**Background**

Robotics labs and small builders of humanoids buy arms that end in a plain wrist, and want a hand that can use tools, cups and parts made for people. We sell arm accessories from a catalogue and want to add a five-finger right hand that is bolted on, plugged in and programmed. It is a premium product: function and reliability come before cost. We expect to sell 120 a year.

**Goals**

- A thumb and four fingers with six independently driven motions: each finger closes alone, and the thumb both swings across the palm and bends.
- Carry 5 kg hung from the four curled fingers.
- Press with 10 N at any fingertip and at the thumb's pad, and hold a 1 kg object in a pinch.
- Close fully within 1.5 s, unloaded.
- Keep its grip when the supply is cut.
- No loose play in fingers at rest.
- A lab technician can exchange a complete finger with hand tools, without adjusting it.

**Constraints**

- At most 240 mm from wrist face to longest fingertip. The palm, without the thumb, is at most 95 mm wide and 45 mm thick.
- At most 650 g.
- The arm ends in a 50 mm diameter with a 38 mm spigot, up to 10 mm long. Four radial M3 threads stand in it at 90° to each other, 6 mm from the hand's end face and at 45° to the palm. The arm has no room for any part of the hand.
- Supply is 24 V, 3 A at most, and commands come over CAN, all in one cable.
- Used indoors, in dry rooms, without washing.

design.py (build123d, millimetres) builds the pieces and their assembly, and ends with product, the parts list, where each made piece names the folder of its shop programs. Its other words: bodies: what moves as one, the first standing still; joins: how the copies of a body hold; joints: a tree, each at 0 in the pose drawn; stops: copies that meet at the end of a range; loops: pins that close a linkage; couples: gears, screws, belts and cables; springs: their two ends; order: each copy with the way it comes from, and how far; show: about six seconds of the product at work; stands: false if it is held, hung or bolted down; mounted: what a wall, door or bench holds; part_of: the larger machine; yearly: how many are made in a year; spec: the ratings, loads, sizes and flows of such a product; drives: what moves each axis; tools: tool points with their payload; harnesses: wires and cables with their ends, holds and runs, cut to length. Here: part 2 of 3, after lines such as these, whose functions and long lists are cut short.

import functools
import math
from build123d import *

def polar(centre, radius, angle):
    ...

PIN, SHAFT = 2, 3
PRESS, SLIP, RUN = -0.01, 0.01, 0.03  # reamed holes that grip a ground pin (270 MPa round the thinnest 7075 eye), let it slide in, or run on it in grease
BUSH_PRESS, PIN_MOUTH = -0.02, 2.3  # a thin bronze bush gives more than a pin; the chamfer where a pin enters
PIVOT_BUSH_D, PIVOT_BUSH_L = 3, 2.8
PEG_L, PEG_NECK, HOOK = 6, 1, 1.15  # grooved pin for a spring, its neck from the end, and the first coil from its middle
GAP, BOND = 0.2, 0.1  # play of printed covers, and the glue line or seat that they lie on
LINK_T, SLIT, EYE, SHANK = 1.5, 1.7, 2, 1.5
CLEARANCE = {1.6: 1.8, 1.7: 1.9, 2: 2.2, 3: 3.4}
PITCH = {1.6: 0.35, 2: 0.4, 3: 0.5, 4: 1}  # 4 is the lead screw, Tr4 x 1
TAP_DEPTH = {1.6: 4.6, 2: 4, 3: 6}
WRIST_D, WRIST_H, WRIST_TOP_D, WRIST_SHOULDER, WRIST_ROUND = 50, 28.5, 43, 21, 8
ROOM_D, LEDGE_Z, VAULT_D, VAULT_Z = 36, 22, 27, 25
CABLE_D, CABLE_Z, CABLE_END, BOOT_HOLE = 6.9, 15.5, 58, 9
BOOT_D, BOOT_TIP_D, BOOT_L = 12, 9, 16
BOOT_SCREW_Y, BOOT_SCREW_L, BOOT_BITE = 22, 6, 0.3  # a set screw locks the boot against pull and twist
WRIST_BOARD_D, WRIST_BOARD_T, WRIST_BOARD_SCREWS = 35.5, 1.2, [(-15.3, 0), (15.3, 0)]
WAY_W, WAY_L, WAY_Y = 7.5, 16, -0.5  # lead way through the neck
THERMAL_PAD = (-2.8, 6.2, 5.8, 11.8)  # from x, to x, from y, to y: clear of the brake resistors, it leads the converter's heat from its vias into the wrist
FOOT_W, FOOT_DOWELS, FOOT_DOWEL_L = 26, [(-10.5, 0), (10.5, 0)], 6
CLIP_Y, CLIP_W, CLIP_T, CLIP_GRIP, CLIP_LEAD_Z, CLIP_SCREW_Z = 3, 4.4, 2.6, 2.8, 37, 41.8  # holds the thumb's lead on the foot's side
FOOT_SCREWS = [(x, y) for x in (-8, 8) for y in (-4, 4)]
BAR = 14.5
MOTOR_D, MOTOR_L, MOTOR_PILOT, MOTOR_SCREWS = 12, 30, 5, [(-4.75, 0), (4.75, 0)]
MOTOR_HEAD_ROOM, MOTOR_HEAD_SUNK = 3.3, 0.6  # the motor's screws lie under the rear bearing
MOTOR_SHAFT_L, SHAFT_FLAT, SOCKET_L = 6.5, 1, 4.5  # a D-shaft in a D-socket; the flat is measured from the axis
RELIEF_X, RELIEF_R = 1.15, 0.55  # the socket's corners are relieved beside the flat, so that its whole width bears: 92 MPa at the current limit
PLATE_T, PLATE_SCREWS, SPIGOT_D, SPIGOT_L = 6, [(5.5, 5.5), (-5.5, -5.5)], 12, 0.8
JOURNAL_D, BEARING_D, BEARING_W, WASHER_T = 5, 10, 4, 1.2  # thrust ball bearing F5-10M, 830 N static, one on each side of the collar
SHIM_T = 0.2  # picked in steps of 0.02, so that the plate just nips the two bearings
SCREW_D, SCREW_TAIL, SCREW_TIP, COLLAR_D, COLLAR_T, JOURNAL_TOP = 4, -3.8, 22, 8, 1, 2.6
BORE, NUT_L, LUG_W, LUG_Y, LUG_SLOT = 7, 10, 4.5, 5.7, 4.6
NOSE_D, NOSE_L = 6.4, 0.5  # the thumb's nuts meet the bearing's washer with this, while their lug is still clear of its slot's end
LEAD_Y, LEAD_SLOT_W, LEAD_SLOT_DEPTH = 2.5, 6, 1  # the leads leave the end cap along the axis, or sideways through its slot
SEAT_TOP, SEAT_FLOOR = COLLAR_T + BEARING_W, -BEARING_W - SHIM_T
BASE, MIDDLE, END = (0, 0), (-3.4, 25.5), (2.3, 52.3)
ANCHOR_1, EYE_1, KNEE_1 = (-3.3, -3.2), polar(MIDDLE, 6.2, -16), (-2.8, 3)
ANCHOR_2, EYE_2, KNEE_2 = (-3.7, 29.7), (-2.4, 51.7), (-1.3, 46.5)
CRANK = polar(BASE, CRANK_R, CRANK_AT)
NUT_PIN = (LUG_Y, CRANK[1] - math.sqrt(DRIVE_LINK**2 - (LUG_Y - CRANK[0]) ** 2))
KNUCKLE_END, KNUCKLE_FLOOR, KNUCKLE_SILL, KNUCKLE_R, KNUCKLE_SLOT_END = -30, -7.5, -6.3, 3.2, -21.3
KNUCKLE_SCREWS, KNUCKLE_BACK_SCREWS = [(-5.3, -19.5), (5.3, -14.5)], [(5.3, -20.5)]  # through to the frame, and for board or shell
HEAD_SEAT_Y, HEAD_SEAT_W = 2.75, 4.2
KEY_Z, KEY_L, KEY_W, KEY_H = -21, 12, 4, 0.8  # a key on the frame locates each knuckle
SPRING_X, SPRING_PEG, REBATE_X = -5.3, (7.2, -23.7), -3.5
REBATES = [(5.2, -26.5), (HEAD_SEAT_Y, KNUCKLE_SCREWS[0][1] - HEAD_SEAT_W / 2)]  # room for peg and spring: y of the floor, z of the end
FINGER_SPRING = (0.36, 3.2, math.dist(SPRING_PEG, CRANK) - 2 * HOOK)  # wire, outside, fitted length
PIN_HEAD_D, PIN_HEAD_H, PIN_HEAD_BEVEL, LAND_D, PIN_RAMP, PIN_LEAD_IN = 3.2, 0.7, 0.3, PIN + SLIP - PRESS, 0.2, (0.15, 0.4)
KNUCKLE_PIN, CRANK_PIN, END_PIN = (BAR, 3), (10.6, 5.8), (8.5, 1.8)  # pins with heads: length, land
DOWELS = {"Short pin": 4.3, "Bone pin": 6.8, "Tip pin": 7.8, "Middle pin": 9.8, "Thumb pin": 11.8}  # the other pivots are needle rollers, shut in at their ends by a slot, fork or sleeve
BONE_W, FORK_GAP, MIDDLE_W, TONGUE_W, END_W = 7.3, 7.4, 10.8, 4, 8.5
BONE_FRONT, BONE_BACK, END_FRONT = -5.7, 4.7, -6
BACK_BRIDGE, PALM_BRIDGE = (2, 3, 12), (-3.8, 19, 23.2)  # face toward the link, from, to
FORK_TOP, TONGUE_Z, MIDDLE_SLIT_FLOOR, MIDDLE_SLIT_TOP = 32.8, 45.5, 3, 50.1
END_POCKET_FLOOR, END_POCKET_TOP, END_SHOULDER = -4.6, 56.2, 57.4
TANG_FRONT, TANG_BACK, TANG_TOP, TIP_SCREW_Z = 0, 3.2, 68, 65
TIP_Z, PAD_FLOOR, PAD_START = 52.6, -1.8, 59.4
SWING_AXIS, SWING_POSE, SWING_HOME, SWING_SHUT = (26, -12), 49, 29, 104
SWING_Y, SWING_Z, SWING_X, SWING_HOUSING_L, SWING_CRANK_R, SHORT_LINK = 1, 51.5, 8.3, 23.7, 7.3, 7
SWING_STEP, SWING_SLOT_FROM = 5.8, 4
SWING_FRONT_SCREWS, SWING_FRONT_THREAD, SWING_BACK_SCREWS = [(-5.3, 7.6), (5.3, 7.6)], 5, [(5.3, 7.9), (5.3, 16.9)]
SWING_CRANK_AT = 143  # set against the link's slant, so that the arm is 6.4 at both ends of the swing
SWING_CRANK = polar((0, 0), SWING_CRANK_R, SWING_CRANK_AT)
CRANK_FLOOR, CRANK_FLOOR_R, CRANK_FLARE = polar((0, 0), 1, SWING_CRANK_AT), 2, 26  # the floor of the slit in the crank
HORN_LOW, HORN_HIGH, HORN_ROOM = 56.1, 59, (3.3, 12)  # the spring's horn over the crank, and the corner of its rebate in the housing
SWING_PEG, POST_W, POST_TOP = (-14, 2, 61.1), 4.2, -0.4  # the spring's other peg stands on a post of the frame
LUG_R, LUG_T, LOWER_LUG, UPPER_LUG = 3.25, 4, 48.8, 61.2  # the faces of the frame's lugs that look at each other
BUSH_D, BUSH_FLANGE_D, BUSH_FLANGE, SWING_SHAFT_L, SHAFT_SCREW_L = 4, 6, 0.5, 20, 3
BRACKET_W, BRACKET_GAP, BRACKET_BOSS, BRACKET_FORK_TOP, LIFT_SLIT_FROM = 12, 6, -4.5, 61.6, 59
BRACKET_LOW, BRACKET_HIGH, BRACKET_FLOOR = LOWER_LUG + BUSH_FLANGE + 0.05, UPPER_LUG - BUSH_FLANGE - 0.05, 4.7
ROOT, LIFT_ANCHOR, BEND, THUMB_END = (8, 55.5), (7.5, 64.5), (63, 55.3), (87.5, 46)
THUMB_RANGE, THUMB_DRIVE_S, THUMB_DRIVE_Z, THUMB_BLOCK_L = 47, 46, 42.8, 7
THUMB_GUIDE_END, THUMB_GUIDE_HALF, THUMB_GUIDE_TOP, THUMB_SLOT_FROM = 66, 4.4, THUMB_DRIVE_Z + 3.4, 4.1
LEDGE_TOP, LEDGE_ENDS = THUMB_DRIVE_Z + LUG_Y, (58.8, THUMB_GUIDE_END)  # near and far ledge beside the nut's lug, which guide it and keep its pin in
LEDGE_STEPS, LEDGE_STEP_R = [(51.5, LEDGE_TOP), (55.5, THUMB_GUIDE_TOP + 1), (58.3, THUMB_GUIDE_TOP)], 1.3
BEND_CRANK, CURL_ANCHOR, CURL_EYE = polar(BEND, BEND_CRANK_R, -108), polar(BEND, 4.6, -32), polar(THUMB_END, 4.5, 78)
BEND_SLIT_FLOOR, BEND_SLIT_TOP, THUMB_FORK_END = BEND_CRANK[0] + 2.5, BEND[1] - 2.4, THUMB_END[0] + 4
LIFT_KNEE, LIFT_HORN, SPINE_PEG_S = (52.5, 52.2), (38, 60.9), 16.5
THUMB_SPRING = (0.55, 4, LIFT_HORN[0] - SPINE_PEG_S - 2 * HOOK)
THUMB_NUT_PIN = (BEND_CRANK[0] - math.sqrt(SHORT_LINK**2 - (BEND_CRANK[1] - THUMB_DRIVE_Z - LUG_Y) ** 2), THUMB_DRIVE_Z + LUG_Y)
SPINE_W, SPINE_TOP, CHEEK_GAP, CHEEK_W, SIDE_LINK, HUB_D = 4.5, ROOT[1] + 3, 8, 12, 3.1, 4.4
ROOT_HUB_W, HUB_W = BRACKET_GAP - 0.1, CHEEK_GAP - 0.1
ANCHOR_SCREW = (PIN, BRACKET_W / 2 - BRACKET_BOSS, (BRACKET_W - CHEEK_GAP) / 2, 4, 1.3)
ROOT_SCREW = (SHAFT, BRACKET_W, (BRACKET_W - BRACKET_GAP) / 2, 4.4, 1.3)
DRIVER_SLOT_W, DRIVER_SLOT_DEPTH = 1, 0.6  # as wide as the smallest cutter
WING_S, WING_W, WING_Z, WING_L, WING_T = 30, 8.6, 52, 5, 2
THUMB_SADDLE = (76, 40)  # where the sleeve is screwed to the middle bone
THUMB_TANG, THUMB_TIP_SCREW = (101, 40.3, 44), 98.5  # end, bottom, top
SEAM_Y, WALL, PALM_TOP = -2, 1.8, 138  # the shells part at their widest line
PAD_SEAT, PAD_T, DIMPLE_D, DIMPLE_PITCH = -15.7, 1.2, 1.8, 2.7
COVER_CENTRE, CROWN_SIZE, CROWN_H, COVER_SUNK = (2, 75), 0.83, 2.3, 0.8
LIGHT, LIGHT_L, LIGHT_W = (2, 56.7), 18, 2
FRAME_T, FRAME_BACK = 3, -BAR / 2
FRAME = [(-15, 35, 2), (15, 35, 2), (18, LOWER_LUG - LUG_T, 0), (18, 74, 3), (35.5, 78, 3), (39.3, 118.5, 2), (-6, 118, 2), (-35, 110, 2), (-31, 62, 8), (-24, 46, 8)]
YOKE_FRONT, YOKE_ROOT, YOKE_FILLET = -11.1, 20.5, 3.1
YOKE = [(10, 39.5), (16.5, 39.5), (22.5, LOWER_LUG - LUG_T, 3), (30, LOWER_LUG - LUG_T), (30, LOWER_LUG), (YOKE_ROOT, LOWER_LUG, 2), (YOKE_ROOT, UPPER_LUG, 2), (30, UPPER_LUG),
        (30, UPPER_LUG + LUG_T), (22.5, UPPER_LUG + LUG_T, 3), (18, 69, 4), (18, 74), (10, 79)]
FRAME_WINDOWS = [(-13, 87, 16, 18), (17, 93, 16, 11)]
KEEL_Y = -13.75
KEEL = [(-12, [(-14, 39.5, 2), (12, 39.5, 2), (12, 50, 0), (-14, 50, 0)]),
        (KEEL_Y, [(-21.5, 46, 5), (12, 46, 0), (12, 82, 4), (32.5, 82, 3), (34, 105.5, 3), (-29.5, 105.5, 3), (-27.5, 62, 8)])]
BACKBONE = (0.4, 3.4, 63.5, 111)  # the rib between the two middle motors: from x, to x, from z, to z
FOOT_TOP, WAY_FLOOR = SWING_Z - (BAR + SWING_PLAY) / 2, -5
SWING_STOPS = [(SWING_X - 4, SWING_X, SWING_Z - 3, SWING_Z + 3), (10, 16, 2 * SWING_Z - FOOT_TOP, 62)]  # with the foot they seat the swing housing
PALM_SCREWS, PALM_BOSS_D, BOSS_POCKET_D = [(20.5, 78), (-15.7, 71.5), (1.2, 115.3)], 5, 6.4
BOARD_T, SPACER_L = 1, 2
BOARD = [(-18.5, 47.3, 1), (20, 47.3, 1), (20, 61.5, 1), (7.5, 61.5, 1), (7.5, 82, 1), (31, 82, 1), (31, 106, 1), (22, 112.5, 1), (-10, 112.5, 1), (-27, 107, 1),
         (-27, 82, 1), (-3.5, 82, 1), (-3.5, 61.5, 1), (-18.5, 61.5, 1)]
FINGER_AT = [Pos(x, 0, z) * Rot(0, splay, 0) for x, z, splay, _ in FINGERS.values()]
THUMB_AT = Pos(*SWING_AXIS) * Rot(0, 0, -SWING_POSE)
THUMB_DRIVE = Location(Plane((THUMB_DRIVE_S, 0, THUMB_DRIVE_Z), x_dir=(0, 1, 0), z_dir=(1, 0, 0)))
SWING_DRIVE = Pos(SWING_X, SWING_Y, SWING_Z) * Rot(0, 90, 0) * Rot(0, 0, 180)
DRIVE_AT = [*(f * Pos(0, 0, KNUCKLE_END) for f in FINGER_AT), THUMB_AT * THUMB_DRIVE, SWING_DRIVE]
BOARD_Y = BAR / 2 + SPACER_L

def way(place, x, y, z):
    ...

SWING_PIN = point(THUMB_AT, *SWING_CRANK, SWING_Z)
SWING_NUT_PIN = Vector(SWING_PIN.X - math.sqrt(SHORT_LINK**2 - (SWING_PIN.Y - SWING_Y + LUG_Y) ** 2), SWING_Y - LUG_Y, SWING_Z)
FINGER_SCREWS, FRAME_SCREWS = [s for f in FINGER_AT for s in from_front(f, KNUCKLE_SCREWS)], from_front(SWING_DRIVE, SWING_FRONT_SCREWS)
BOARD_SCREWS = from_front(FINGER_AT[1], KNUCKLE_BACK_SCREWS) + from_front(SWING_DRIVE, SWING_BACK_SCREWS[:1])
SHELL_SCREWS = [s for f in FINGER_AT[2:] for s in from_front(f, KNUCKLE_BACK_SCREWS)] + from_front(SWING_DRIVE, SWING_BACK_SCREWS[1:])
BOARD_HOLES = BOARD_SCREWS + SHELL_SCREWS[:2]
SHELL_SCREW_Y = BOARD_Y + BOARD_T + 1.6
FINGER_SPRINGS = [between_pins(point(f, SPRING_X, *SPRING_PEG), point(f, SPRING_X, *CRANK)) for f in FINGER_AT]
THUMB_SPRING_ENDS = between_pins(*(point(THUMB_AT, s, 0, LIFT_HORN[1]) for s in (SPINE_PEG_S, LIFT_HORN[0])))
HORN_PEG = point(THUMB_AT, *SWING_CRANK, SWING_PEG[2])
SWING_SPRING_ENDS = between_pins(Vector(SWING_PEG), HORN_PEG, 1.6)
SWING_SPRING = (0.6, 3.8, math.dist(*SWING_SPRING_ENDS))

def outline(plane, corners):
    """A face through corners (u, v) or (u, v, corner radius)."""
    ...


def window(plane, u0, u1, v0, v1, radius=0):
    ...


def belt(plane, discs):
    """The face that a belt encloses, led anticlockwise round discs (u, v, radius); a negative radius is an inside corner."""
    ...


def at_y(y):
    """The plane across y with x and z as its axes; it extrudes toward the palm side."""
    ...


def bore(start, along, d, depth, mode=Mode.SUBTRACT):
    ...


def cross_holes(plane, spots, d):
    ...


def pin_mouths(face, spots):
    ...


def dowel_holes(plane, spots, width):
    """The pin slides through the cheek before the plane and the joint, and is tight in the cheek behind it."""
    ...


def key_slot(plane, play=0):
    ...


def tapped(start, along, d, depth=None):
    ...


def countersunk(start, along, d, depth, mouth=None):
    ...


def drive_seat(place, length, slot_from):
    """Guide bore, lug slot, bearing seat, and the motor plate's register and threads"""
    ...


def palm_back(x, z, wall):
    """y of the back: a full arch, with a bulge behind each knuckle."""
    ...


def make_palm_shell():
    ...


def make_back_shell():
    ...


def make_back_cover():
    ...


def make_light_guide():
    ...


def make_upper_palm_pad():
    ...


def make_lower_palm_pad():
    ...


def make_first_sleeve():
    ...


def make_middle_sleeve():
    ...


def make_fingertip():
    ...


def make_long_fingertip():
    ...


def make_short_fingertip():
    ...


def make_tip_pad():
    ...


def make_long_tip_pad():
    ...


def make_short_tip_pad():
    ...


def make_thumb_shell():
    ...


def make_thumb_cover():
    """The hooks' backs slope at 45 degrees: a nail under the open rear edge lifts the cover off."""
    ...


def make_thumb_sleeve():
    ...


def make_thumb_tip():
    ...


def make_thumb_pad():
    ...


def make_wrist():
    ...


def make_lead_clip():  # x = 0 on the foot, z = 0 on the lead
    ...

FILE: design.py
def make_frame():  # foot, plate, keel, backbone and yoke in one piece
    x, y = SWING_AXIS
    back, front = at_y(FRAME_BACK), FRAME_BACK - FRAME_T
    with BuildPart() as yoke:
        root = x - math.sqrt((LUG_R + YOKE_FILLET) ** 2 - (y - YOKE_FRONT + YOKE_FILLET) ** 2)
        plan = [(0, FRAME_BACK, 0), (0, YOKE_FRONT, 0), (root - 0.01, YOKE_FRONT - YOKE_FILLET, -YOKE_FILLET), (x, y, LUG_R), (YOKE_ROOT, FRAME_BACK, 0)]
        extrude(belt(Plane.XY, plan), PALM_TOP, dir=(0, 0, 1))
        extrude(outline(back, YOKE), BAR, mode=Mode.INTERSECT)
        bore((x, y, 0), (0, 0, 1), BUSH_D, PALM_TOP)
    with BuildPart() as frame:
        extrude(outline(back, FRAME), FRAME_T)
        for face, corners in KEEL:
            extrude(outline(at_y(front), corners), front - face)
        for u, v, w, h in FRAME_WINDOWS:
            extrude(window(back, u - w / 2, u + w / 2, v - h / 2, v + h / 2, 4), FRAME_BACK - KEEL_Y, mode=Mode.SUBTRACT)
        extrude(window(back, -FOOT_W / 2, FOOT_W / 2, WRIST_H, FOOT_TOP), -BAR)
        extrude(window(at_y(WAY_FLOOR), -WAY_W / 2, WAY_W / 2, WRIST_H, FOOT_TOP), -BAR, mode=Mode.SUBTRACT)
        extrude(window(back, *BACKBONE, 1), -BAR)
        u, neck, v = SWING_PEG
        extrude(window(back, u - POST_W / 2, u + POST_W / 2, v - POST_W / 2, v + POST_W / 2, 1), FRAME_BACK - POST_TOP)
        bore((u, neck + PEG_NECK, v), (0, -1, 0), PIN + PRESS, PEG_L)
        for pad in (*(f * key_slot(back, RUN) for f in FINGER_AT), *(window(back, *stop, 1) for stop in SWING_STOPS)):
            extrude(pad, -KEY_H)
        add(yoke.part)
        for u, v in FRAME_SCREWS:
            countersunk((u, YOKE_FRONT, v), (0, 1, 0), 2, FRAME_BACK - YOKE_FRONT)
        for u, v in PALM_SCREWS:
            bore((u, front, v), (0, -1, 0), BOSS_POCKET_D, front - KEEL_Y)
        cross_holes(Plane.XZ, FINGER_SCREWS, 2)
        cross_holes(Plane.XZ, PALM_SCREWS, CLEARANCE[1.7])
        for u, v in FOOT_SCREWS:
            tapped((u, v, WRIST_H), (0, 0, 1), 3)
        for u, v in FOOT_DOWELS:
            bore((u, v, WRIST_H), (0, 0, 1), PIN + PRESS, FOOT_DOWEL_L / 2)
        tapped((FOOT_W / 2, CLIP_Y, CLIP_SCREW_Z), (-1, 0, 0), 2)
    return frame.part


def make_main_board():
    with BuildPart() as board:
        extrude(outline(Plane.XY, [(-x, z, r) for x, z, r in BOARD]), BOARD_T, dir=(0, 0, 1))
        cross_holes(Plane.XY, [(-x, z) for x, z in BOARD_HOLES], CLEARANCE[2])
    return board.part


def make_wrist_board():
    with BuildPart() as board:
        with BuildSketch():
            Circle(WRIST_BOARD_D / 2)
        extrude(amount=WRIST_BOARD_T)
        cross_holes(Plane.XY, WRIST_BOARD_SCREWS, CLEARANCE[2])
    return board.part


# Screw drive
def turned(section):
    """A round piece from its half section (radius, z)."""
    with BuildPart() as part:
        revolve(outline(Plane.XZ, section), Axis.Z)
    return part.part


def make_motor_plate():
    with BuildPart() as plate:
        extrude(window(Plane.XY, -BAR / 2, BAR / 2, -BAR / 2, BAR / 2, 1.5), -PLATE_T)
        bore((0, 0, 0), (0, 0, 1), SPIGOT_D - RUN, SPIGOT_L, Mode.ADD)
        bore((0, 0, SEAT_FLOOR), (0, 0, 1), BEARING_D, PLATE_T)
        cross_holes(Plane.XY, [(0, 0)], MOTOR_PILOT)
        with BuildSketch(Plane.XY.offset(SEAT_FLOOR)):
            SlotCenterToCenter(math.dist(*MOTOR_SCREWS), MOTOR_HEAD_ROOM)
        extrude(amount=PLATE_T, mode=Mode.SUBTRACT)
        for x, y in MOTOR_SCREWS:
            bore((x, y, SEAT_FLOOR), (0, 0, -1), MOTOR_HEAD_ROOM, MOTOR_HEAD_SUNK)
        cross_holes(Plane.XY, PLATE_SCREWS + MOTOR_SCREWS, CLEARANCE[1.6])
    return plate.part


def make_lead_screw():  # the socket slides onto the gearbox's shaft; a removable retaining compound fills its play once the bearings are nipped
    r, journal, collar = SCREW_D / 2, (JOURNAL_D - SLIP) / 2, COLLAR_D / 2
    with BuildPart() as screw:
        add(turned([(0, SCREW_TAIL), (journal, SCREW_TAIL), (journal, 0), (collar, 0), (collar, COLLAR_T), (journal, COLLAR_T), (journal, JOURNAL_TOP - 0.3), (journal - 0.3, JOURNAL_TOP),
                    (r, JOURNAL_TOP), (r, SCREW_TIP - 0.5), (r - 0.5, SCREW_TIP), (0, SCREW_TIP)]))
        with BuildSketch(Plane.XY.offset(SCREW_TAIL)):
            Circle((SHAFT + RUN) / 2)
            with Locations((0, SHAFT_FLAT + RUN)):
                Rectangle(2 * SHAFT, SHAFT, align=(Align.CENTER, Align.MIN), mode=Mode.SUBTRACT)
            with Locations([(x, SHAFT_FLAT + RUN - RELIEF_R) for x in (-RELIEF_X, RELIEF_X)]):
                Circle(RELIEF_R)
        extrude(amount=SOCKET_L, mode=Mode.SUBTRACT)
    return screw.part


def make_finger_spring():  # pulls the finger open with 1 to 2.5 N at the crank, so that thread, bearings and drive link rest on their gripping side
    return coil(*FINGER_SPRING)


def make_thumb_spring():  # the same for the thumb, with 4.6 to 8.7 N on the lift link
    return coil(*THUMB_SPRING)


def make_swing_spring():  # the same for the swing: 6 to 13 N on the horn spread the thumb with 36 N mm or more, against 34 of its weight at most
    return coil(*SWING_SPRING)


def coil(wire, outer, length):
    return tube(outer - 2 * wire, outer, length)


def make_nut():  # z = 0 at the link's pin
    half = LUG_W / 2
    with BuildPart() as nut:
        bore((0, 0, half), (0, 0, -1), BORE - RUN, NUT_L, Mode.ADD)
        extrude(window(Plane.XY, -half, half, 0, LUG_Y + EYE), half, both=True)
        extrude(window(Plane.XY, -SLIT / 2, SLIT / 2, BORE / 2, BAR), half, both=True, mode=Mode.SUBTRACT)
        bore((0, 0, half), (0, 0, 1), NOSE_D, NOSE_L, Mode.ADD)
        cross_holes(Plane.XY, [(0, 0)], SCREW_D)
        cross_holes(Plane.XY, [(-3.4, 3.2), (3.4, 3.2)], 2.6)  # relief for the edges of the housing's slot
        dowel_holes(Plane.YZ, [(LUG_Y, 0)], LUG_W)
    return nut.part


def link(start, end, knee=None):
    """A flat link between two pins, straight or cranked at a knee."""
    with BuildPart() as part:
        if knee:
            heading = math.degrees(math.atan2(end[1] - start[1], end[0] - start[0]))
            side = math.copysign(1, (Vector(end) - Vector(start)).cross(Vector(knee) - Vector(start)).Z)
            centre = polar(knee, -side * 3.5, heading + 90)
            discs = [(*start, EYE), (*centre, SHANK - side * 3.5), (*end, EYE), (*centre, SHANK + side * 3.5)]
        else:
            discs = [(*start, EYE), (*end, EYE)]
        extrude(belt(Plane.XY, discs), LINK_T, dir=(0, 0, 1))
        cross_holes(Plane.XY, [start, end], PIN + RUN)
    return part.part


def make_drive_link():
    return link(NUT_PIN, CRANK)


def make_short_link():
    return link((0, 0), (SHORT_LINK, 0))


def make_first_link():
    return link(ANCHOR_1, EYE_1, KNEE_1)


def make_second_link():
    return link(ANCHOR_2, EYE_2, KNEE_2)


def make_lift_link():
    s, z = LIFT_HORN
    with BuildPart() as part:
        add(link(LIFT_ANCHOR, BEND_CRANK, LIFT_KNEE))
        extrude(belt(Plane.XY, [(s - 4, z - 3.5, 0), (s + 3, z - 5, 0), (s, z, EYE)]), LINK_T, dir=(0, 0, 1))  # horn for the spring
        cross_holes(Plane.XY, [LIFT_HORN], PIN + PRESS)
    return part.part


def make_curl_link():
    return link(CURL_ANCHOR, CURL_EYE)


# Finger bones
def make_knuckle():
    half = BAR / 2
    with BuildPart() as knuckle:
        side_view = [(-half, KNUCKLE_END, 0), (half, KNUCKLE_END, 0), (half, KNUCKLE_FLOOR, 0), (4.6, KNUCKLE_FLOOR + 2.6, -2.6), (*BASE, KNUCKLE_R), (1 - half, -1.8, 1)]
        extrude(belt(Plane.YZ, side_view), half, both=True)
        extrude(window(Plane.XZ, -FORK_GAP / 2, FORK_GAP / 2, KNUCKLE_SILL, 8, 1.6), half, mode=Mode.SUBTRACT)
        extrude(window(at_y(half), -FORK_GAP / 2, FORK_GAP / 2, KNUCKLE_FLOOR, 8, 1.6), half, mode=Mode.SUBTRACT)
        drive_seat(Pos(0, 0, KNUCKLE_END), KNUCKLE_SILL - KNUCKLE_END + 2, KNUCKLE_SLOT_END - KNUCKLE_END)
        cross_holes(Plane.YZ, [BASE, ANCHOR_1], PIN + SLIP)
        extrude(key_slot(at_y(-half)), -KEY_H - GAP, mode=Mode.SUBTRACT)
        for floor, end in REBATES:
            extrude(outline(at_y(floor), [(-BAR, end), (REBATE_X, end, 1.6), (REBATE_X, CRANK[1]), (-BAR, CRANK[1])]), -half, mode=Mode.SUBTRACT)
        bore((SPRING_X, SPRING_PEG[0] + PEG_NECK, SPRING_PEG[1]), (0, -1, 0), PIN + PRESS, PEG_L)
        for x, z in KNUCKLE_SCREWS:
            with BuildSketch(at_y(half)):
                SlotCenterPoint((x + math.copysign(2, x), z), (x, z), HEAD_SEAT_W)
            extrude(amount=half - HEAD_SEAT_Y, mode=Mode.SUBTRACT)
        cross_holes(Plane.XZ, KNUCKLE_SCREWS, CLEARANCE[2])
        for x, z in KNUCKLE_BACK_SCREWS:
            tapped((x, half, z), (0, -1, 0), 2)
    return knuckle.part


def slit(floor, side, low, high):
    """The links' slit, milled from the palm side (-1) or the back (1) down to y = floor."""
    extrude(window(at_y(floor), -SLIT / 2, SLIT / 2, low, high, 0.8), 15, dir=(0, side, 0), mode=Mode.SUBTRACT)


def make_first_bone():
    with BuildPart() as bone:
        side_view = [(*CRANK, 2.3), (BONE_BACK + 3, 1, -3), (BONE_BACK - 1, 18.5, 1), (1.1, 22, -2), (*ANCHOR_2, EYE), (-6.75, 27.7, -1.6), (*MIDDLE, 2.3), (BONE_FRONT + 1, 5.4, 1), (-3.7, 2.7, -1.6), (*BASE, 2.9)]
        extrude(belt(Plane.YZ, side_view), BONE_W / 2, both=True)
        slit(BACK_BRIDGE[0], -1, -12, PALM_BRIDGE[1])
        slit(BACK_BRIDGE[0], -1, PALM_BRIDGE[2], 36)
        slit(PALM_BRIDGE[0], 1, -12, BACK_BRIDGE[1])
        slit(PALM_BRIDGE[0], 1, BACK_BRIDGE[2], 36)
        cross_holes(Plane.YZ, [BASE, MIDDLE], PIVOT_BUSH_D)
        cross_holes(Plane.YZ, [CRANK], PIN + SLIP)
        dowel_holes(Plane.YZ, [ANCHOR_2], BONE_W)
    return bone.part


def make_middle_bone():
    with BuildPart() as bone:
        side_view = [(*MIDDLE, 2.3), (*EYE_1, EYE), (BONE_BACK - 2, 28, 2), (BONE_BACK - 2, 46, 2), (*END, 2.3), (-0.6, TONGUE_Z + 2.6, -1.6), (BONE_FRONT + 1, TONGUE_Z - 1, 1)]
        extrude(belt(Plane.YZ, side_view), MIDDLE_W / 2, both=True)
        extrude(window(Plane.XZ, -FORK_GAP / 2, FORK_GAP / 2, 15, FORK_TOP, 1.3), 8, both=True, mode=Mode.SUBTRACT)
        for side in (-1, 1):
            extrude(window(Plane.YZ.offset(side * TONGUE_W / 2), -8, 8, TONGUE_Z, 60), side * 5, mode=Mode.SUBTRACT)
        slit(MIDDLE_SLIT_FLOOR, -1, 28, MIDDLE_SLIT_TOP)
        dowel_holes(Plane.YZ, [MIDDLE, EYE_1], MIDDLE_W)
        cross_holes(Plane.YZ, [END], PIVOT_BUSH_D)
    return bone.part


def make_end_bone():
    with BuildPart() as bone:
        side_view = [(END_FRONT + 1.4, 50.6, 1.4), (*EYE_2, 2.4), (*END, 2.3), (TANG_BACK + 2, END_SHOULDER, -2), (TANG_BACK - 0.6, TANG_TOP - 0.6, 0.6), (TANG_FRONT + 0.6, TANG_TOP - 0.6, 0.6),
                     (TANG_FRONT - 1.6, END_SHOULDER + 1.6, -1.6), (-3.6, END_SHOULDER - 1.6, 1.6), (END_FRONT + 1.4, 54.2, 1.4), (-7.1, 52.4, -1.6)]
        extrude(belt(Plane.YZ, side_view), END_W / 2, both=True)
        extrude(window(at_y(END_POCKET_FLOOR), -TONGUE_W / 2 - 0.05, TONGUE_W / 2 + 0.05, 40, END_POCKET_TOP, 1.6), -12, mode=Mode.SUBTRACT)
        dowel_holes(Plane.YZ, [END], END_W)
        cross_holes(Plane.YZ, [EYE_2], PIN + SLIP)
        cross_holes(Plane.XZ, [(0, TIP_SCREW_Z)], 2)
    return bone.part


def pivot_pin(length, land):
    """It slides through the joint, and only the land under its head, z = 0, is pressed into the first cheek, with retaining compound.
    The land is ground within 0.002 and the reamer cuts up to 0.004 over, which leaves 0.004 to 0.012 of interference."""
    r = PIN / 2
    return turned([(0, -length), (r - PIN_LEAD_IN[0], -length), (r, PIN_LEAD_IN[1] - length), (r, -land - PIN_RAMP), (LAND_D / 2, -land), (LAND_D / 2, 0),
                   (PIN_HEAD_D / 2, 0), (PIN_HEAD_D / 2, PIN_HEAD_H - PIN_HEAD_BEVEL), (PIN_HEAD_D / 2 - PIN_HEAD_BEVEL, PIN_HEAD_H), (0, PIN_HEAD_H)])


def make_knuckle_pin():
    return pivot_pin(*KNUCKLE_PIN)

def make_crank_pin():
    return pivot_pin(*CRANK_PIN)


def make_end_pin():
    return pivot_pin(*END_PIN)


def plain_bush(shaft, seat, length):
    """z = 0 is flush with the bone's side."""
    r, outer = (shaft + RUN) / 2, (seat - BUSH_PRESS) / 2
    return turned([(r, -length), (outer - 0.1, -length), (outer, 0.3 - length), (outer, 0), (r, 0)])


def make_pivot_bush():
    return plain_bush(PIN, PIVOT_BUSH_D, PIVOT_BUSH_L)


def make_root_bush():
    return plain_bush(SHAFT, BUSH_D, ROOT_HUB_W)


# Thumb bones
def make_swing_housing():  # lug side toward +y, which faces the frame
    half = BAR / 2
    with BuildPart() as housing:
        side_view = [(-half, 0), (half + SWING_Y, 0), (half + SWING_Y, SWING_HOUSING_L), (SWING_Y - half, SWING_HOUSING_L), (SWING_Y - half, SWING_STEP), (-half, SWING_STEP)]
        extrude(outline(Plane.YZ, side_view), half, both=True)
        drive_seat(Location(), SWING_HOUSING_L, SWING_SLOT_FROM)
        extrude(window(Plane.YZ.offset(HORN_LOW - GAP - SWING_Z), HORN_ROOM[0], BAR, HORN_ROOM[1], 2 * BAR, 2.6), half, mode=Mode.SUBTRACT)
        for side, spots, depth in ((1, SWING_FRONT_SCREWS, SWING_FRONT_THREAD), (-1, SWING_BACK_SCREWS, TAP_DEPTH[2])):
            for x, z in spots:
                tapped((x, SWING_Y + side * half, z), (0, -side, 0), 2, depth)
    return housing.part


def make_swing_bush():
    r, outer = (SHAFT + RUN) / 2, (BUSH_D - BUSH_PRESS) / 2
    return turned([(r, -LUG_T), (outer - 0.1, -LUG_T), (outer, 0.3 - LUG_T), (outer, 0), (BUSH_FLANGE_D / 2, 0), (BUSH_FLANGE_D / 2, BUSH_FLANGE), (r, BUSH_FLANGE)])


def make_swing_bracket():
    low, high, half, crank_t = BRACKET_LOW, BRACKET_HIGH, BRACKET_W / 2, 2 * (SWING_Z - BRACKET_LOW)
    with BuildPart() as bracket:
        extrude(belt(Plane.XY.offset(low), [(0, 0, 3), (6, 1 - half, 1), (12, -half, 0), (12, half, 0), (6, half - 1, 1)]), 20, dir=(0, 0, 1))
        side_view = [(-4, low, 0), (7, low + 2, 2), (*ROOT, 3), (*LIFT_ANCHOR, 2.4), (LUG_R + 0.8, high, 0), (-4, high, 0)]
        extrude(belt(Plane.XZ, side_view), half, both=True, mode=Mode.INTERSECT)
        extrude(window(Plane.YZ.offset(BRACKET_FLOOR), -BRACKET_GAP / 2, BRACKET_GAP / 2, 40, BRACKET_FORK_TOP, 1.6), 10, mode=Mode.SUBTRACT)
        extrude(window(Plane.YZ.offset(BRACKET_FLOOR), CHEEK_GAP / 2 - SLIT, CHEEK_GAP / 2, LIFT_SLIT_FROM, 70, 0.8), 10, mode=Mode.SUBTRACT)
        extrude(window(at_y(BRACKET_BOSS), 0, 12, BRACKET_FORK_TOP, 70), 5, mode=Mode.SUBTRACT)
        extrude(belt(Plane.XY.offset(low), [(0, 0, 3), (*SWING_CRANK, EYE)]), HORN_HIGH - low, dir=(0, 0, 1))  # crank and horn
        nose = polar(CRANK_FLOOR, CRANK_FLOOR_R / math.cos(math.radians(CRANK_FLARE)), SWING_CRANK_AT)
        fork = [(*nose, CRANK_FLOOR_R), *(polar(nose, 9, SWING_CRANK_AT + turn) for turn in (90 + CRANK_FLARE, 30, -30, -90 - CRANK_FLARE))]
        extrude(outline(Plane.XY.offset(SWING_Z), fork), SLIT / 2, both=True, mode=Mode.SUBTRACT)
        extrude(outline(Plane.XY.offset(low + crank_t), fork), HORN_LOW - low - crank_t, dir=(0, 0, 1), mode=Mode.SUBTRACT)  # the housing's lip lies between them
        bore((0, 0, low), (0, 0, 1), SHAFT + SLIP, 20)
        bore((0, 0, ROOT[1]), (1, 0, 0), 3, BRACKET_FLOOR)  # a set screw holds the shaft, which slides in and out from below
        dowel_holes(Plane((*SWING_CRANK, SWING_Z), z_dir=(0, 0, -1)), [(0, 0)], crank_t)
        cross_holes(Plane.XZ, [ROOT], SHAFT)
        cross_holes(Plane.XZ, [LIFT_ANCHOR], PIN)
    return bracket.part


def pivot_screw(size):
    d, length, _, head_d, head_h = size
    with BuildPart() as screw:
        add(turned([(0, -length), (d / 2 - 0.25, -length), (d / 2, 0.25 - length), (d / 2, 0), (head_d / 2, 0), (head_d / 2, head_h), (0, head_h)]))
        extrude(window(Plane.XY.offset(head_h), -3, 3, -DRIVER_SLOT_W / 2, DRIVER_SLOT_W / 2), -DRIVER_SLOT_DEPTH, mode=Mode.SUBTRACT)
    return screw.part


def make_anchor_screw():
    return pivot_screw(ANCHOR_SCREW)


def make_root_screw():
    return pivot_screw(ROOT_SCREW)


def make_thumb_root_bone():
    s, z, half, top = THUMB_DRIVE_S, THUMB_DRIVE_Z, BAR / 2, SPINE_TOP
    with BuildPart() as bone:
        extrude(window(Plane.XZ, s, s + THUMB_BLOCK_L, z - half, z + half), half, both=True)
        extrude(window(Plane.XZ, s, THUMB_GUIDE_END, z - THUMB_GUIDE_HALF, z), THUMB_GUIDE_HALF, both=True)
        extrude(window(Plane.XZ, s, THUMB_GUIDE_END, z, THUMB_GUIDE_TOP), CHEEK_W / 2, both=True)
        cheek = [(s + THUMB_BLOCK_L, THUMB_GUIDE_TOP, 0), (THUMB_GUIDE_END, THUMB_GUIDE_TOP, 0), (*CURL_ANCHOR, 2.1), (*BEND, 2.2), (s + THUMB_BLOCK_L, z + half, 0)]
        for side in (-1, 1):
            extrude(belt(at_y(side * CHEEK_GAP / 2), cheek), (CHEEK_W - CHEEK_GAP) / 2, dir=(0, side, 0))
        for side, end in zip((-1, 1), LEDGE_ENDS):
            extrude(window(Plane.XZ, s, end, z, LEDGE_TOP), CHEEK_GAP / 2, dir=(0, side, 0))
        for start, floor in LEDGE_STEPS:
            extrude(window(Plane.XY.offset(floor), start, THUMB_GUIDE_END + 2, 0, CHEEK_GAP / 2, LEDGE_STEP_R), half, mode=Mode.SUBTRACT)
        spine = [(ROOT[0], WING_Z), (s, WING_Z), (s, z + half), (s + THUMB_SLOT_FROM, z + half), (s + THUMB_SLOT_FROM, top, 1), (ROOT[0], top)]
        extrude(outline(Plane.XZ, spine), SPINE_W / 2, both=True)
        bore((ROOT[0], -ROOT_HUB_W / 2, ROOT[1]), (0, 1, 0), 6, ROOT_HUB_W, Mode.ADD)
        extrude(window(Plane.XY.offset(WING_Z), WING_S - WING_L / 2, WING_S + WING_L / 2, -WING_W - 2.2, WING_W + 2.2), WING_T)
        drive_seat(THUMB_DRIVE, THUMB_GUIDE_END - s, THUMB_SLOT_FROM)
        cross_holes(Plane.XZ, [ROOT], BUSH_D)
        dowel_holes(Plane.XZ, [BEND], CHEEK_W)
        cross_holes(Plane.XY.offset(top), [(SPINE_PEG_S, 0)], PIN + PRESS)
        bore((CURL_ANCHOR[0], 0, CURL_ANCHOR[1]), (0, -1, 0), PIN + PRESS, 8)
        pin_mouths(Plane.XZ.offset(CHEEK_W / 2), [CURL_ANCHOR])
        cross_holes(Plane.XY.offset(WING_Z), [(WING_S, -WING_W), (WING_S, WING_W)], CLEARANCE[1.7])
    return bone.part


def make_thumb_middle_bone():
    s, z = THUMB_SADDLE
    with BuildPart() as bone:
        side_view = [(*BEND_CRANK, EYE), (68.5, 45.3, -2), (s - 2.5, z + 1, 1), (s + 2.5, z + 1, 1), (*THUMB_END, 2.3), (84.6, 50.2, -1.7), (*BEND, 2.4)]
        extrude(belt(Plane.XZ, side_view), SPINE_W / 2, both=True)
        for u, v in (BEND, THUMB_END):
            bore((u, -HUB_W / 2, v), (0, 1, 0), HUB_D, HUB_W, Mode.ADD)
        extrude(window(Plane.YZ.offset(BEND_SLIT_FLOOR), -SLIT / 2, SLIT / 2, 40, BEND_SLIT_TOP, 0.8), -8, mode=Mode.SUBTRACT)
        cross_holes(Plane.XZ, [BEND, THUMB_END], PIVOT_BUSH_D)
        dowel_holes(Plane.XZ, [BEND_CRANK], SPINE_W)
        tapped((s, 0, z), (0, 0, 1), 2)
    return bone.part


def make_thumb_end_bone():
    end, bottom, top = THUMB_TANG
    with BuildPart() as bone:
        side_view = [(*THUMB_END, 2.3), (90, bottom + 2, 2), (end - 0.6, bottom + 0.6, 0.6), (end - 0.6, top - 0.6, 0.6), (94.8, top + 1.6, -1.6), (*CURL_EYE, 1.9)]
        extrude(belt(Plane.XZ, side_view), CHEEK_W / 2, both=True)
        extrude(window(Plane.XY.offset(30), 80, THUMB_FORK_END, -CHEEK_GAP / 2, CHEEK_GAP / 2), 30, mode=Mode.SUBTRACT)
        dowel_holes(Plane.XZ, [THUMB_END, CURL_EYE], CHEEK_W)
        bore((THUMB_TIP_SCREW, 0, top), (0, 0, -1), 2, top - bottom)
    return bone.part


# Bought parts
def make_gearmotor():  # front face at z = 0
    with BuildPart() as motor:
        r = MOTOR_D / 2
        add(turned([(0, -MOTOR_L), (r - 0.4, -MOTOR_L), (r, 0.4 - MOTOR_L), (r, -12.3), (r - 0.3, -12), (r, -11.7), (r, 0), (MOTOR_PILOT / 2 - 0.01, 0), (MOTOR_PILOT / 2 - 0.01, 1), (0, 1)]))
        bore((0, 0, 1), (0, 0, -1), SHAFT + RUN, 6)
        extrude(window(Plane.XY.offset(-MOTOR_L), -LEAD_SLOT_W / 2, LEAD_SLOT_W / 2, -1, r), LEAD_SLOT_DEPTH, mode=Mode.SUBTRACT)
        for x, y in MOTOR_SCREWS:
            bore((x, y, 0), (0, 0, -1), 1.6, 4)
    return motor.part


def make_gearmotor_shaft():
    with BuildPart() as shaft:
        bore((0, 0, -5), (0, 0, 1), SHAFT, 5 + MOTOR_SHAFT_L, Mode.ADD)
        chamfer(shaft.edges().sort_by(Axis.Z)[-1], 0.3)
        extrude(window(at_y(SHAFT_FLAT), -2, 2, MOTOR_SHAFT_L - SOCKET_L - 0.5, MOTOR_SHAFT_L), -2, mode=Mode.SUBTRACT)
    return shaft.part


def tube(inner, outer, length):
    return turned([(inner / 2, 0), (outer / 2, 0), (outer / 2, length), (inner / 2, length)])


def make_housing_washer():  # in one with its balls and cage; z = 0 is the back of the shaft washer
    inner, outer, cage = JOURNAL_D / 2 + 0.1, BEARING_D / 2, BEARING_D / 2 - 0.3
    return turned([(inner, WASHER_T), (cage, WASHER_T), (cage, BEARING_W - WASHER_T), (outer, BEARING_W - WASHER_T), (outer, BEARING_W), (inner, BEARING_W)])


def make_spring_peg():
    r, end = PIN / 2, PEG_NECK - PEG_L
    return turned([(0, end), (r - 0.2, end), (r, end + 0.4), (r, -0.4), (r - 0.4, -0.3), (r - 0.4, 0.3), (r, 0.4), (r, PEG_NECK - 0.2), (r - 0.2, PEG_NECK), (0, PEG_NECK)])


def dowel(d, length):
    r, c = d / 2, d / 10
    return turned([(0, 0), (r - c, 0), (r, c), (r, length - c), (r - c, length), (0, length)])


def screw(d, length, head_d, head_h=0, tip=0):
    """A cap or pan head screw, or without head_h a countersunk one; tip: the length of a tapping screw's point."""
    head = [(d / 2, 0), (head_d / 2, 0), (head_d / 2, head_h * 0.7), (head_d * 0.4, head_h)] if head_h else [(d / 2, (d - head_d) / 2), (head_d / 2, 0)]
    with BuildPart() as part:
        add(turned([(0, -length), (d * (0.1 if tip else 0.38), -length), (d / 2, (tip or d * 0.12) - length), *head, (0, head_h)]))
        with BuildSketch(Plane.XY.offset(head_h)):
            RegularPolygon(d * 0.4, 6)
        extrude(amount=-d * 0.45, mode=Mode.SUBTRACT)
    return part.part


def set_screw(d, length):
    with BuildPart() as part:
        add(Pos(0, 0, -length) * dowel(d, length))
        with BuildSketch():
            RegularPolygon(d / 4, 6, major_radius=False)
        extrude(amount=-d / 2, mode=Mode.SUBTRACT)
    return part.part


def make_thermal_pad():  # as squeezed
    with BuildPart() as pad:
        extrude(window(Plane.XY, *THERMAL_PAD), VAULT_Z - LEDGE_Z)
    return pad.part


def make_strain_relief():  # z = 0 on the wrist's outside
    r, wall = CABLE_D / 2, (WRIST_D - ROOM_D) / 2 + 0.7
    with BuildPart() as boot:
        add(turned([(r, -wall - 1.5), (BOOT_HOLE / 2 - 0.3, -wall - 1.5), (BOOT_HOLE / 2 + 0.5, -wall), (BOOT_HOLE / 2, -wall), (BOOT_HOLE / 2, 0), (BOOT_D / 2, 0), (BOOT_D / 2, 4),
                    (BOOT_TIP_D / 2, BOOT_L), (r, BOOT_L)]))
        for k, z in enumerate((5, 8.7, 12.4)):
            with BuildSketch(Plane.XY.offset(z)):
                Circle(BOOT_D)
                Circle(r + 0.6, mode=Mode.SUBTRACT)
                Rectangle(3 * BOOT_D, 1.6, rotation=90 * k, mode=Mode.SUBTRACT)
            extrude(amount=1.5, mode=Mode.SUBTRACT)
    return boot.part


def along(start, direction):
    return Location(Plane(start, z_dir=direction))


def finger_pins(spots, *sides):
    """The places of pins or bushes that go in from the side of x, and end there."""
    return [f * along((x, *spot), (x, 0, 0)) for spot in spots for x in sides for f in FINGER_AT]


def pivot_dowel(name):
    """z = 0 at its outer end; the rounded edge leads it into the tight cheek."""
    return turned([(0, -DOWELS[name]), (PIN / 2, -DOWELS[name], 0.1), (PIN / 2, 0, 0.1), (0, 0)])


def thumb_pin(spot, w):
    """The place of a pin or screw that goes in from the side of w, and ends or bears there."""
    return THUMB_AT * along((spot[0], w, spot[1]), (0, w, 0))


if __name__ == "__main__":
    knuckle, first_bone, middle_bone, end_bone = make_knuckle(), make_first_bone(), make_middle_bone(), make_end_bone()
    first_sleeve, middle_sleeve, tip, pad = make_first_sleeve(), make_middle_sleeve(), make_fingertip(), make_tip_pad()
    drive_link, first_link, second_link, short_link = make_drive_link(), make_first_link(), make_second_link(), make_short_link()
    plate, lead_screw, nut, finger_spring, peg = make_motor_plate(), make_lead_screw(), make_nut(), make_finger_spring(), make_spring_peg()
    motor, motor_shaft, knuckle_pin, bush = make_gearmotor(), make_gearmotor_shaft(), make_knuckle_pin(), make_swing_bush()
    housing_washer, shaft_washer, shim = make_housing_washer(), tube(JOURNAL_D, BEARING_D - 0.2, WASHER_T), tube(JOURNAL_D + 1, BEARING_D - 0.1, SHIM_T)
    spacer, foot_dowel, pivot_bush, crank_pin, end_pin = tube(CLEARANCE[2], 3.8, SPACER_L), dowel(PIN, FOOT_DOWEL_L), make_pivot_bush(), make_crank_pin(), make_end_pin()
    short_pin, bone_pin, tip_pin, middle_pin, thumb_pivot = map(pivot_dowel, DOWELS)
    motor_screw, plate_screw, board_screw, shell_screw = screw(1.6, 4, 2.8, 0.5), screw(1.6, 10, 3, 1.6), screw(2, 6, 4, 1.6), screw(2, 8, 4, 1.6)
    frame_screw, foot_screw, tip_screw = screw(2, 8, 4.48), screw(3, 8, 6.72), screw(2, 5, 4.48)
    tapping_screw, finger_screw = screw(1.7, 8, 3.2, 1.4, 1.36), screw(2, 14, 3.8, 2)

    in_slit = Location(Plane.YZ.offset(-LINK_T / 2))
    thumb_nut = THUMB_AT * THUMB_DRIVE * Pos(0, 0, THUMB_NUT_PIN[0] - THUMB_DRIVE_S) * Rot(0, 180, 0)
    swing_nut = SWING_DRIVE * Pos(0, 0, SWING_NUT_PIN.X - SWING_X) * Rot(0, 180, 0)
    nuts = [*(f * Pos(0, 0, NUT_PIN[1]) for f in FINGER_AT), thumb_nut, swing_nut]
    bend_way = (BEND_CRANK[0] - THUMB_NUT_PIN[0], 0, BEND_CRANK[1] - THUMB_NUT_PIN[1])
    short_links = [THUMB_AT * Location(Plane((THUMB_NUT_PIN[0], 0, THUMB_NUT_PIN[1]), x_dir=bend_way, z_dir=(0, 1, 0))), Location(Plane(SWING_NUT_PIN, x_dir=SWING_PIN - SWING_NUT_PIN))]
    half = {name: length / 2 for name, length in DOWELS.items()}
    bearings = [d * side for d in DRIVE_AT for side in (Pos(0, 0, COLLAR_T), Rot(180, 0, 0))]

    assembly = Compound(children=[
        Location() * make_wrist(),  # Wrist-1
        along((0, WRIST_D / 2, CABLE_Z), (0, 1, 0)) * make_strain_relief(),  # Strain relief-1
        along((0, BOOT_SCREW_Y, CABLE_Z - BOOT_HOLE / 2 + BOOT_BITE - BOOT_SCREW_L), (0, 0, -1)) * set_screw(3, BOOT_SCREW_L),  # Boot screw-1
        Pos(0, 0, LEDGE_Z) * Rot(180, 0, 0) * make_wrist_board(),  # Wrist board-1
        Pos(0, 0, LEDGE_Z) * make_thermal_pad(),  # Thermal pad-1
        Location() * make_frame(),  # Frame-1
        Location() * make_palm_shell(),  # Palm shell-1
        Location() * make_back_shell(),  # Back shell-1
        Location() * make_back_cover(),  # Back cover-1
        Location(at_y(palm_back(*LIGHT, -CROWN_H) + BOND)) * make_light_guide(),  # Light guide-1
        Location(at_y(PAD_SEAT)) * make_upper_palm_pad(),  # Upper palm pad-1
        Location(at_y(PAD_SEAT)) * make_lower_palm_pad(),  # Lower palm pad-1
        Location(Plane((0, BOARD_Y, 0), x_dir=(-1, 0, 0), z_dir=(0, 1, 0))) * make_main_board(),  # Main board-1
        *[along((x, BAR / 2, z), (0, 1, 0)) * spacer for x, z in BOARD_HOLES],  # Spacer
        *[along((x, BOARD_Y + BOARD_T, z), (0, 1, 0)) * board_screw for x, z in BOARD_SCREWS],  # Board screw
        *[along((x, y, LEDGE_Z - WRIST_BOARD_T), (0, 0, -1)) * board_screw for x, y in WRIST_BOARD_SCREWS],  # Board screw
        along((FOOT_W / 2 + CLIP_T, CLIP_Y, CLIP_SCREW_Z), (1, 0, 0)) * board_screw,  # Clip screw-1
        Pos(FOOT_W / 2, CLIP_Y, CLIP_LEAD_Z) * make_lead_clip(),  # Lead clip-1
        *[along((x, SHELL_SCREW_Y, z), (0, 1, 0)) * shell_screw for x, z in SHELL_SCREWS],  # Shell screw
        *[along((x, FRAME_BACK, z), (0, 1, 0)) * tapping_screw for x, z in PALM_SCREWS],  # Palm screw
        *[along((x, YOKE_FRONT, z), (0, -1, 0)) * frame_screw for x, z in FRAME_SCREWS],  # Frame screw
        *[along((x, HEAD_SEAT_Y, z), (0, 1, 0)) * finger_screw for x, z in FINGER_SCREWS],  # Finger screw
        *[along((x, y, VAULT_Z), (0, 0, -1)) * foot_screw for x, y in FOOT_SCREWS],  # Foot screw
        *[Pos(x, y, WRIST_H - FOOT_DOWEL_L / 2) * foot_dowel for x, y in FOOT_DOWELS],  # Foot dowel
        *[d * plate for d in DRIVE_AT],  # Motor plate
        *[d * Pos(0, 0, -PLATE_T) * motor for d in (*DRIVE_AT[:5], SWING_DRIVE * Rot(0, 0, 180))],  # Gearmotor
        *[d * Pos(0, 0, -PLATE_T) * motor_shaft for d in DRIVE_AT],  # Gearmotor shaft
        *[d * Pos(x, y, SEAT_FLOOR - MOTOR_HEAD_SUNK) * motor_screw for d in DRIVE_AT for x, y in MOTOR_SCREWS],  # Motor screw
        *[d * along((x, y, -PLATE_T), (0, 0, -1)) * plate_screw for d in DRIVE_AT for x, y in PLATE_SCREWS],  # Plate screw
        *[p * housing_washer for p in bearings],  # Bearing housing washer
        *[p * shaft_washer for p in bearings],  # Bearing shaft washer
        *[d * lead_screw for d in DRIVE_AT],  # Lead screw
        *[d * Pos(0, 0, SEAT_FLOOR) * shim for d in DRIVE_AT],  # Shim
        *[n * nut for n in nuts],  # Drive nut
        *[n * along((half["Short pin"], LUG_Y, 0), (1, 0, 0)) * short_pin for n in nuts],  # Short pin
        *[f * knuckle for f in FINGER_AT],  # Knuckle
        *[f * first_bone for f in FINGER_AT],  # First bone
        *[f * middle_bone for f in FINGER_AT],  # Middle bone
        *[f * end_bone for f in FINGER_AT],  # End bone
        *[f * in_slit * drive_link for f in FINGER_AT],  # Drive link
        *[f * in_slit * first_link for f in FINGER_AT],  # First link
        *[f * in_slit * second_link for f in FINGER_AT],  # Second link
        *[p * knuckle_pin for p in finger_pins((BASE, ANCHOR_1), BAR / 2)],  # Knuckle pin
        *[p * crank_pin for p in finger_pins([CRANK], BONE_W / 2 - CRANK_PIN[0])],  # Crank pin
        *[p * bone_pin for p in finger_pins([ANCHOR_2], half["Bone pin"])],  # Bone pin
        *[p * middle_pin for p in finger_pins((MIDDLE, EYE_1), half["Middle pin"])],  # Middle pin
        *[p * tip_pin for p in finger_pins([END], half["Tip pin"])],  # Tip pin
        *[p * end_pin for p in finger_pins([EYE_2], END_W / 2)],  # End pin
        *[p * pivot_bush for p in finger_pins((BASE, MIDDLE), BONE_W / 2, -BONE_W / 2) + finger_pins([END], PIVOT_BUSH_L / 2)],  # Pivot bush
        *[f * along((SPRING_X, *SPRING_PEG), (0, 1, 0)) * peg for f in FINGER_AT],  # Spring peg
        *[along(a, b - a) * finger_spring for a, b in FINGER_SPRINGS],  # Finger spring
        *[f * first_sleeve for f in FINGER_AT],  # First sleeve
        *[f * middle_sleeve for f in FINGER_AT],  # Middle sleeve
        *[f * tip for f in FINGER_AT[::2]],  # Fingertip
        FINGER_AT[1] * make_long_fingertip(),  # Long fingertip-1
        FINGER_AT[3] * make_short_fingertip(),  # Short fingertip-1
        *[f * pad for f in FINGER_AT[::2]],  # Tip pad
        FINGER_AT[1] * make_long_tip_pad(),  # Long tip pad-1
        FINGER_AT[3] * make_short_tip_pad(),  # Short tip pad-1
        *[f * along((0, PAD_FLOOR, TIP_SCREW_Z), (0, -1, 0)) * tip_screw for f in FINGER_AT],  # Tip screw
        SWING_DRIVE * make_swing_housing(),  # Swing housing-1
        *[along((*SWING_AXIS, z), (0, 0, up)) * bush for z, up in ((LOWER_LUG, 1), (UPPER_LUG, -1))],  # Swing bush
        Pos(*SWING_AXIS, (LOWER_LUG + UPPER_LUG - SWING_SHAFT_L) / 2) * dowel(SHAFT, SWING_SHAFT_L),  # Swing shaft-1
        THUMB_AT * make_swing_bracket(),  # Swing bracket-1
        THUMB_AT * along((SHAFT / 2 + SHAFT_SCREW_L, 0, ROOT[1]), (1, 0, 0)) * set_screw(3, SHAFT_SCREW_L),  # Shaft screw-1
        Pos(SWING_PIN) * Pos(0, 0, half["Short pin"]) * short_pin,  # Short pin-7
        *[p * Pos(0, 0, -LINK_T / 2) * short_link for p in short_links],  # Short link
        THUMB_AT * make_thumb_root_bone(),  # Thumb root bone-1
        THUMB_AT * make_thumb_middle_bone(),  # Thumb middle bone-1
        THUMB_AT * make_thumb_end_bone(),  # Thumb end bone-1
        THUMB_AT * Location(at_y(SIDE_LINK + LINK_T / 2)) * make_lift_link(),  # Lift link-1
        THUMB_AT * Location(at_y(LINK_T / 2 - SIDE_LINK)) * make_curl_link(),  # Curl link-1
        thumb_pin(ROOT, -BRACKET_W / 2) * make_root_screw(),  # Root screw-1
        thumb_pin(LIFT_ANCHOR, BRACKET_BOSS) * make_anchor_screw(),  # Anchor screw-1
        *[thumb_pin(spot, -half["Thumb pin"]) * thumb_pivot for spot in (BEND, THUMB_END, CURL_EYE)],  # Thumb pin
        thumb_pin(BEND_CRANK, -half["Tip pin"]) * tip_pin,  # Tip pin-5
        thumb_pin(CURL_ANCHOR, -SPINE_W / 2 - 0.05 - DOWELS["Short pin"]) * short_pin,  # Short pin-8
        *[thumb_pin(spot, w) * pivot_bush for w in (HUB_W / 2, -HUB_W / 2) for spot in (BEND, THUMB_END)],  # Pivot bush
        thumb_pin(ROOT, -ROOT_HUB_W / 2) * make_root_bush(),  # Root bush-1
        THUMB_AT * Pos(SPINE_PEG_S, 0, LIFT_HORN[1]) * peg,  # Spring peg-5
        THUMB_AT * along((LIFT_HORN[0], 0, LIFT_HORN[1]), (0, -1, 0)) * peg,  # Spring peg-6
        along(THUMB_SPRING_ENDS[0], way(THUMB_AT, 1, 0, 0)) * make_thumb_spring(),  # Thumb spring-1
        Pos(HORN_PEG) * peg,  # Spring peg-7
        along(SWING_PEG, (0, 1, 0)) * peg,  # Spring peg-8
        along(SWING_SPRING_ENDS[0], HORN_PEG - Vector(SWING_PEG)) * make_swing_spring(),  # Swing spring-1
        THUMB_AT * make_thumb_shell(),  # Thumb shell-1
        THUMB_AT * make_thumb_cover(),  # Thumb cover-1
        THUMB_AT * make_thumb_sleeve(),  # Thumb sleeve-1
        THUMB_AT * make_thumb_tip(),  # Thumb tip-1
        THUMB_AT * make_thumb_pad(),  # Thumb pad-1
        *[THUMB_AT * Pos(WING_S, w, WING_Z + WING_T) * tapping_screw for w in (-WING_W, WING_W)],  # Thumb screw
        THUMB_AT * along((THUMB_SADDLE[0], 0, THUMB_SADDLE[1] - 3), (0, 0, -1)) * screw(2, 6, 4, 1.6),  # Sleeve screw-1
        THUMB_AT * Pos(THUMB_TIP_SCREW, 0, THUMB_TANG[2] + 2) * tip_screw,  # Tip screw-5
    ])


def made(name, material, finish, **more):
    return {name: {"folder": name.lower().replace(" ", "_"), "material": material, "finish": finish, **more}}


def thread(male, d, start, end):
    return {"male": male, "d": d, "pitch": PITCH[d], "from": start, "to": end}


def put(copies, direction, travel=30):
    return {"put": copies if isinstance(copies, list) else [copies], "from": direction, "travel": travel}


def pair(name, n):
    return [f"{name}-{2 * n - 1}", f"{name}-{2 * n}"]


SILVER, BONE, PAD_BLACK = "silver metallic paint", "aluminium 7075-T6", "#262626 rubber"
GEARMOTOR = "coreless brushless gear motor 12 x 30, 9 V, 3.1 ohm, 1.84 mNm/A, 45000 rpm and 0.11 A free, 1 mNm at 0.65 A, planetary gearbox 100:1, 73%, Hall encoder, D-shaft"
THRUST_BEARING = "thrust ball bearing F5-10M, 5 x 10 x 4, grooved, 950 N dynamic, 830 N static"

pieces = {
    **made("Wrist", "aluminium 6061-T6", "aluminium"),
    **made("Back cover", "PA12", "#303030 paint"),
    **made("Thumb cover", "PA12", "#141414 gloss paint"),
    **made("Lead clip", "PA12", "black plastic"),
    **made("Light guide", "acrylic", "#20e0e0 plastic"),
    **made("Main board", "FR4", "green"),
    **made("Wrist board", "FR4", "green"),
    **made("Lead screw", "stainless steel 303", "stainless steel", threads=[thread(True, SCREW_D, [0, 0, SCREW_TIP], [0, 0, SEAT_TOP])]),
    **made("Drive nut", "phosphor bronze", "bronze", threads=[thread(False, SCREW_D, [0, 0, LUG_W / 2 + NOSE_L], [0, 0, LUG_W / 2 - NUT_L])]),
    **made("Swing bracket", BONE, "aluminium", threads=[thread(False, d, [s, BRACKET_W / 2, z], [s, BRACKET_W / 2 - threaded, z])
                                                         for (s, z), (d, _, threaded, *_) in ((LIFT_ANCHOR, ANCHOR_SCREW), (ROOT, ROOT_SCREW))]),
    "Gearmotor": {"bought": GEARMOTOR, "finish": "steel", "grams": 19, "threads": [thread(False, 1.6, [x, y, 0], [x, y, -4]) for x, y in MOTOR_SCREWS]},
    "Gearmotor shaft": {"bought": GEARMOTOR, "finish": "steel", "grams": 0.4},
    "Strain relief": {"bought": "snap-in strain relief boot, moulded on the 7 mm cable", "material": "rubber", "finish": "black rubber", "grams": 1},
    "Thermal pad": {"bought": "self-adhesive silicone thermal pad 9 x 6 x 3.5, 6 W/mK", "material": "silicone", "finish": "grey rubber", "grams": 0.6},
    "Spacer": {"bought": "surface-mount spacer 2.2 x 3.8 x 2, tinned brass", "material": "brass C360", "finish": "tin", "grams": 0.13},
    "Bearing housing washer": {"bought": THRUST_BEARING, "material": "bearing steel 100Cr6", "finish": "steel", "grams": 0.8},
    "Bearing shaft washer": {"bought": THRUST_BEARING, "material": "bearing steel 100Cr6", "finish": "steel", "grams": 0.45},
    "Shim": {"bought": "shim washer 6 x 9.9 x 0.2", "material": "stainless spring steel 301", "finish": "stainless steel", "grams": 0.08},
    "Motor screw": {"bought": "low pan head screw JCIS 10-70 M1.6 x 4", "finish": "blackened steel", "grams": 0.08, "threads": [thread(True, 1.6, [0, 0, 0], [0, 0, -4])]},
    "Spring peg": {"bought": f"grooved pin with neck DIN 1469 2 x {PEG_L}", "material": "stainless steel 303", "finish": "stainless steel", "grams": 0.14},
    "Swing shaft": {"bought": f"hardened and ground dowel pin {SHAFT}h6 x {SWING_SHAFT_L}", "material": "bearing steel 100Cr6", "finish": "steel", "grams": 1.1},
    **{name: {"bought": f"hardened and ground pin: needle roller 2 x {length}, flat ends, ISO 3096 grade G2, gauge 0/-0.002", "material": "bearing steel 100Cr6", "finish": "steel", "grams": round(0.024 * length, 2)}
       for name, length in DOWELS.items()},
}
for name, (d, length, threaded, *_) in (("Anchor screw", ANCHOR_SCREW), ("Root screw", ROOT_SCREW)):
    pieces |= made(name, "free-cutting steel 11SMnPb30", "blackened steel", threads=[thread(True, d, [0, 0, -length], [0, 0, threaded - length])])
for names, material, finish in (
    ("Frame, Swing housing", BONE, "#202020 anodised aluminium"),
    ("Motor plate, Knuckle, First bone, Middle bone, End bone, Thumb root bone, Thumb middle bone, Thumb end bone", BONE, "aluminium"),
    ("Knuckle pin, Crank pin, End pin", "stainless steel 420", "stainless steel"),
    ("Swing bush, Pivot bush, Root bush", "phosphor bronze", "bronze"),
    ("Finger spring, Thumb spring, Swing spring", "spring steel", "blackened steel"),
    ("Drive link, Short link, First link, Second link, Lift link, Curl link", "stainless spring steel 301", "stainless steel"),
    ("Palm shell, Back shell, First sleeve, Middle sleeve, Fingertip, Long fingertip, Short fingertip, Thumb shell, Thumb sleeve, Thumb tip", "PA12", SILVER),
    ("Upper palm pad, Lower palm pad, Tip pad, Long tip pad, Short tip pad, Thumb pad", "rubber NBR", PAD_BLACK),
):
    for name in names.split(", "):
        pieces |= made(name, material, finish)
pieces |= {name: {"bought": size} for name, size in {
    "Foot dowel": "ISO2338 2x6", "Shaft screw": "ISO4026 M3x3", "Board screw": "ISO7045 M2x6", "Shell screw": "ISO7045 M2x8", "Sleeve screw": "ISO7045 M2x6",
    "Clip screw": "ISO7045 M2x6", "Palm screw": "TAPPING 1.7x8", "Thumb screw": "TAPPING 1.7x8", "Frame screw": "ISO10642 M2x8", "Foot screw": "ISO10642 M3x8", "Tip screw": "ISO10642 M2x5",
    "Plate screw": "ISO4762 M1.6x10", "Finger screw": "ISO4762 M2x14", "Boot screw": "ISO4026 M3x6"}.items()}

# The pivot screws and all other screws in metal are set with threadlocker, which is not listed as a join
bodies, joins, joints, stops, loops, couples, drives, springs, order = {"palm": ["Wrist-1"]}, [], [], [], [], [], [], [], []
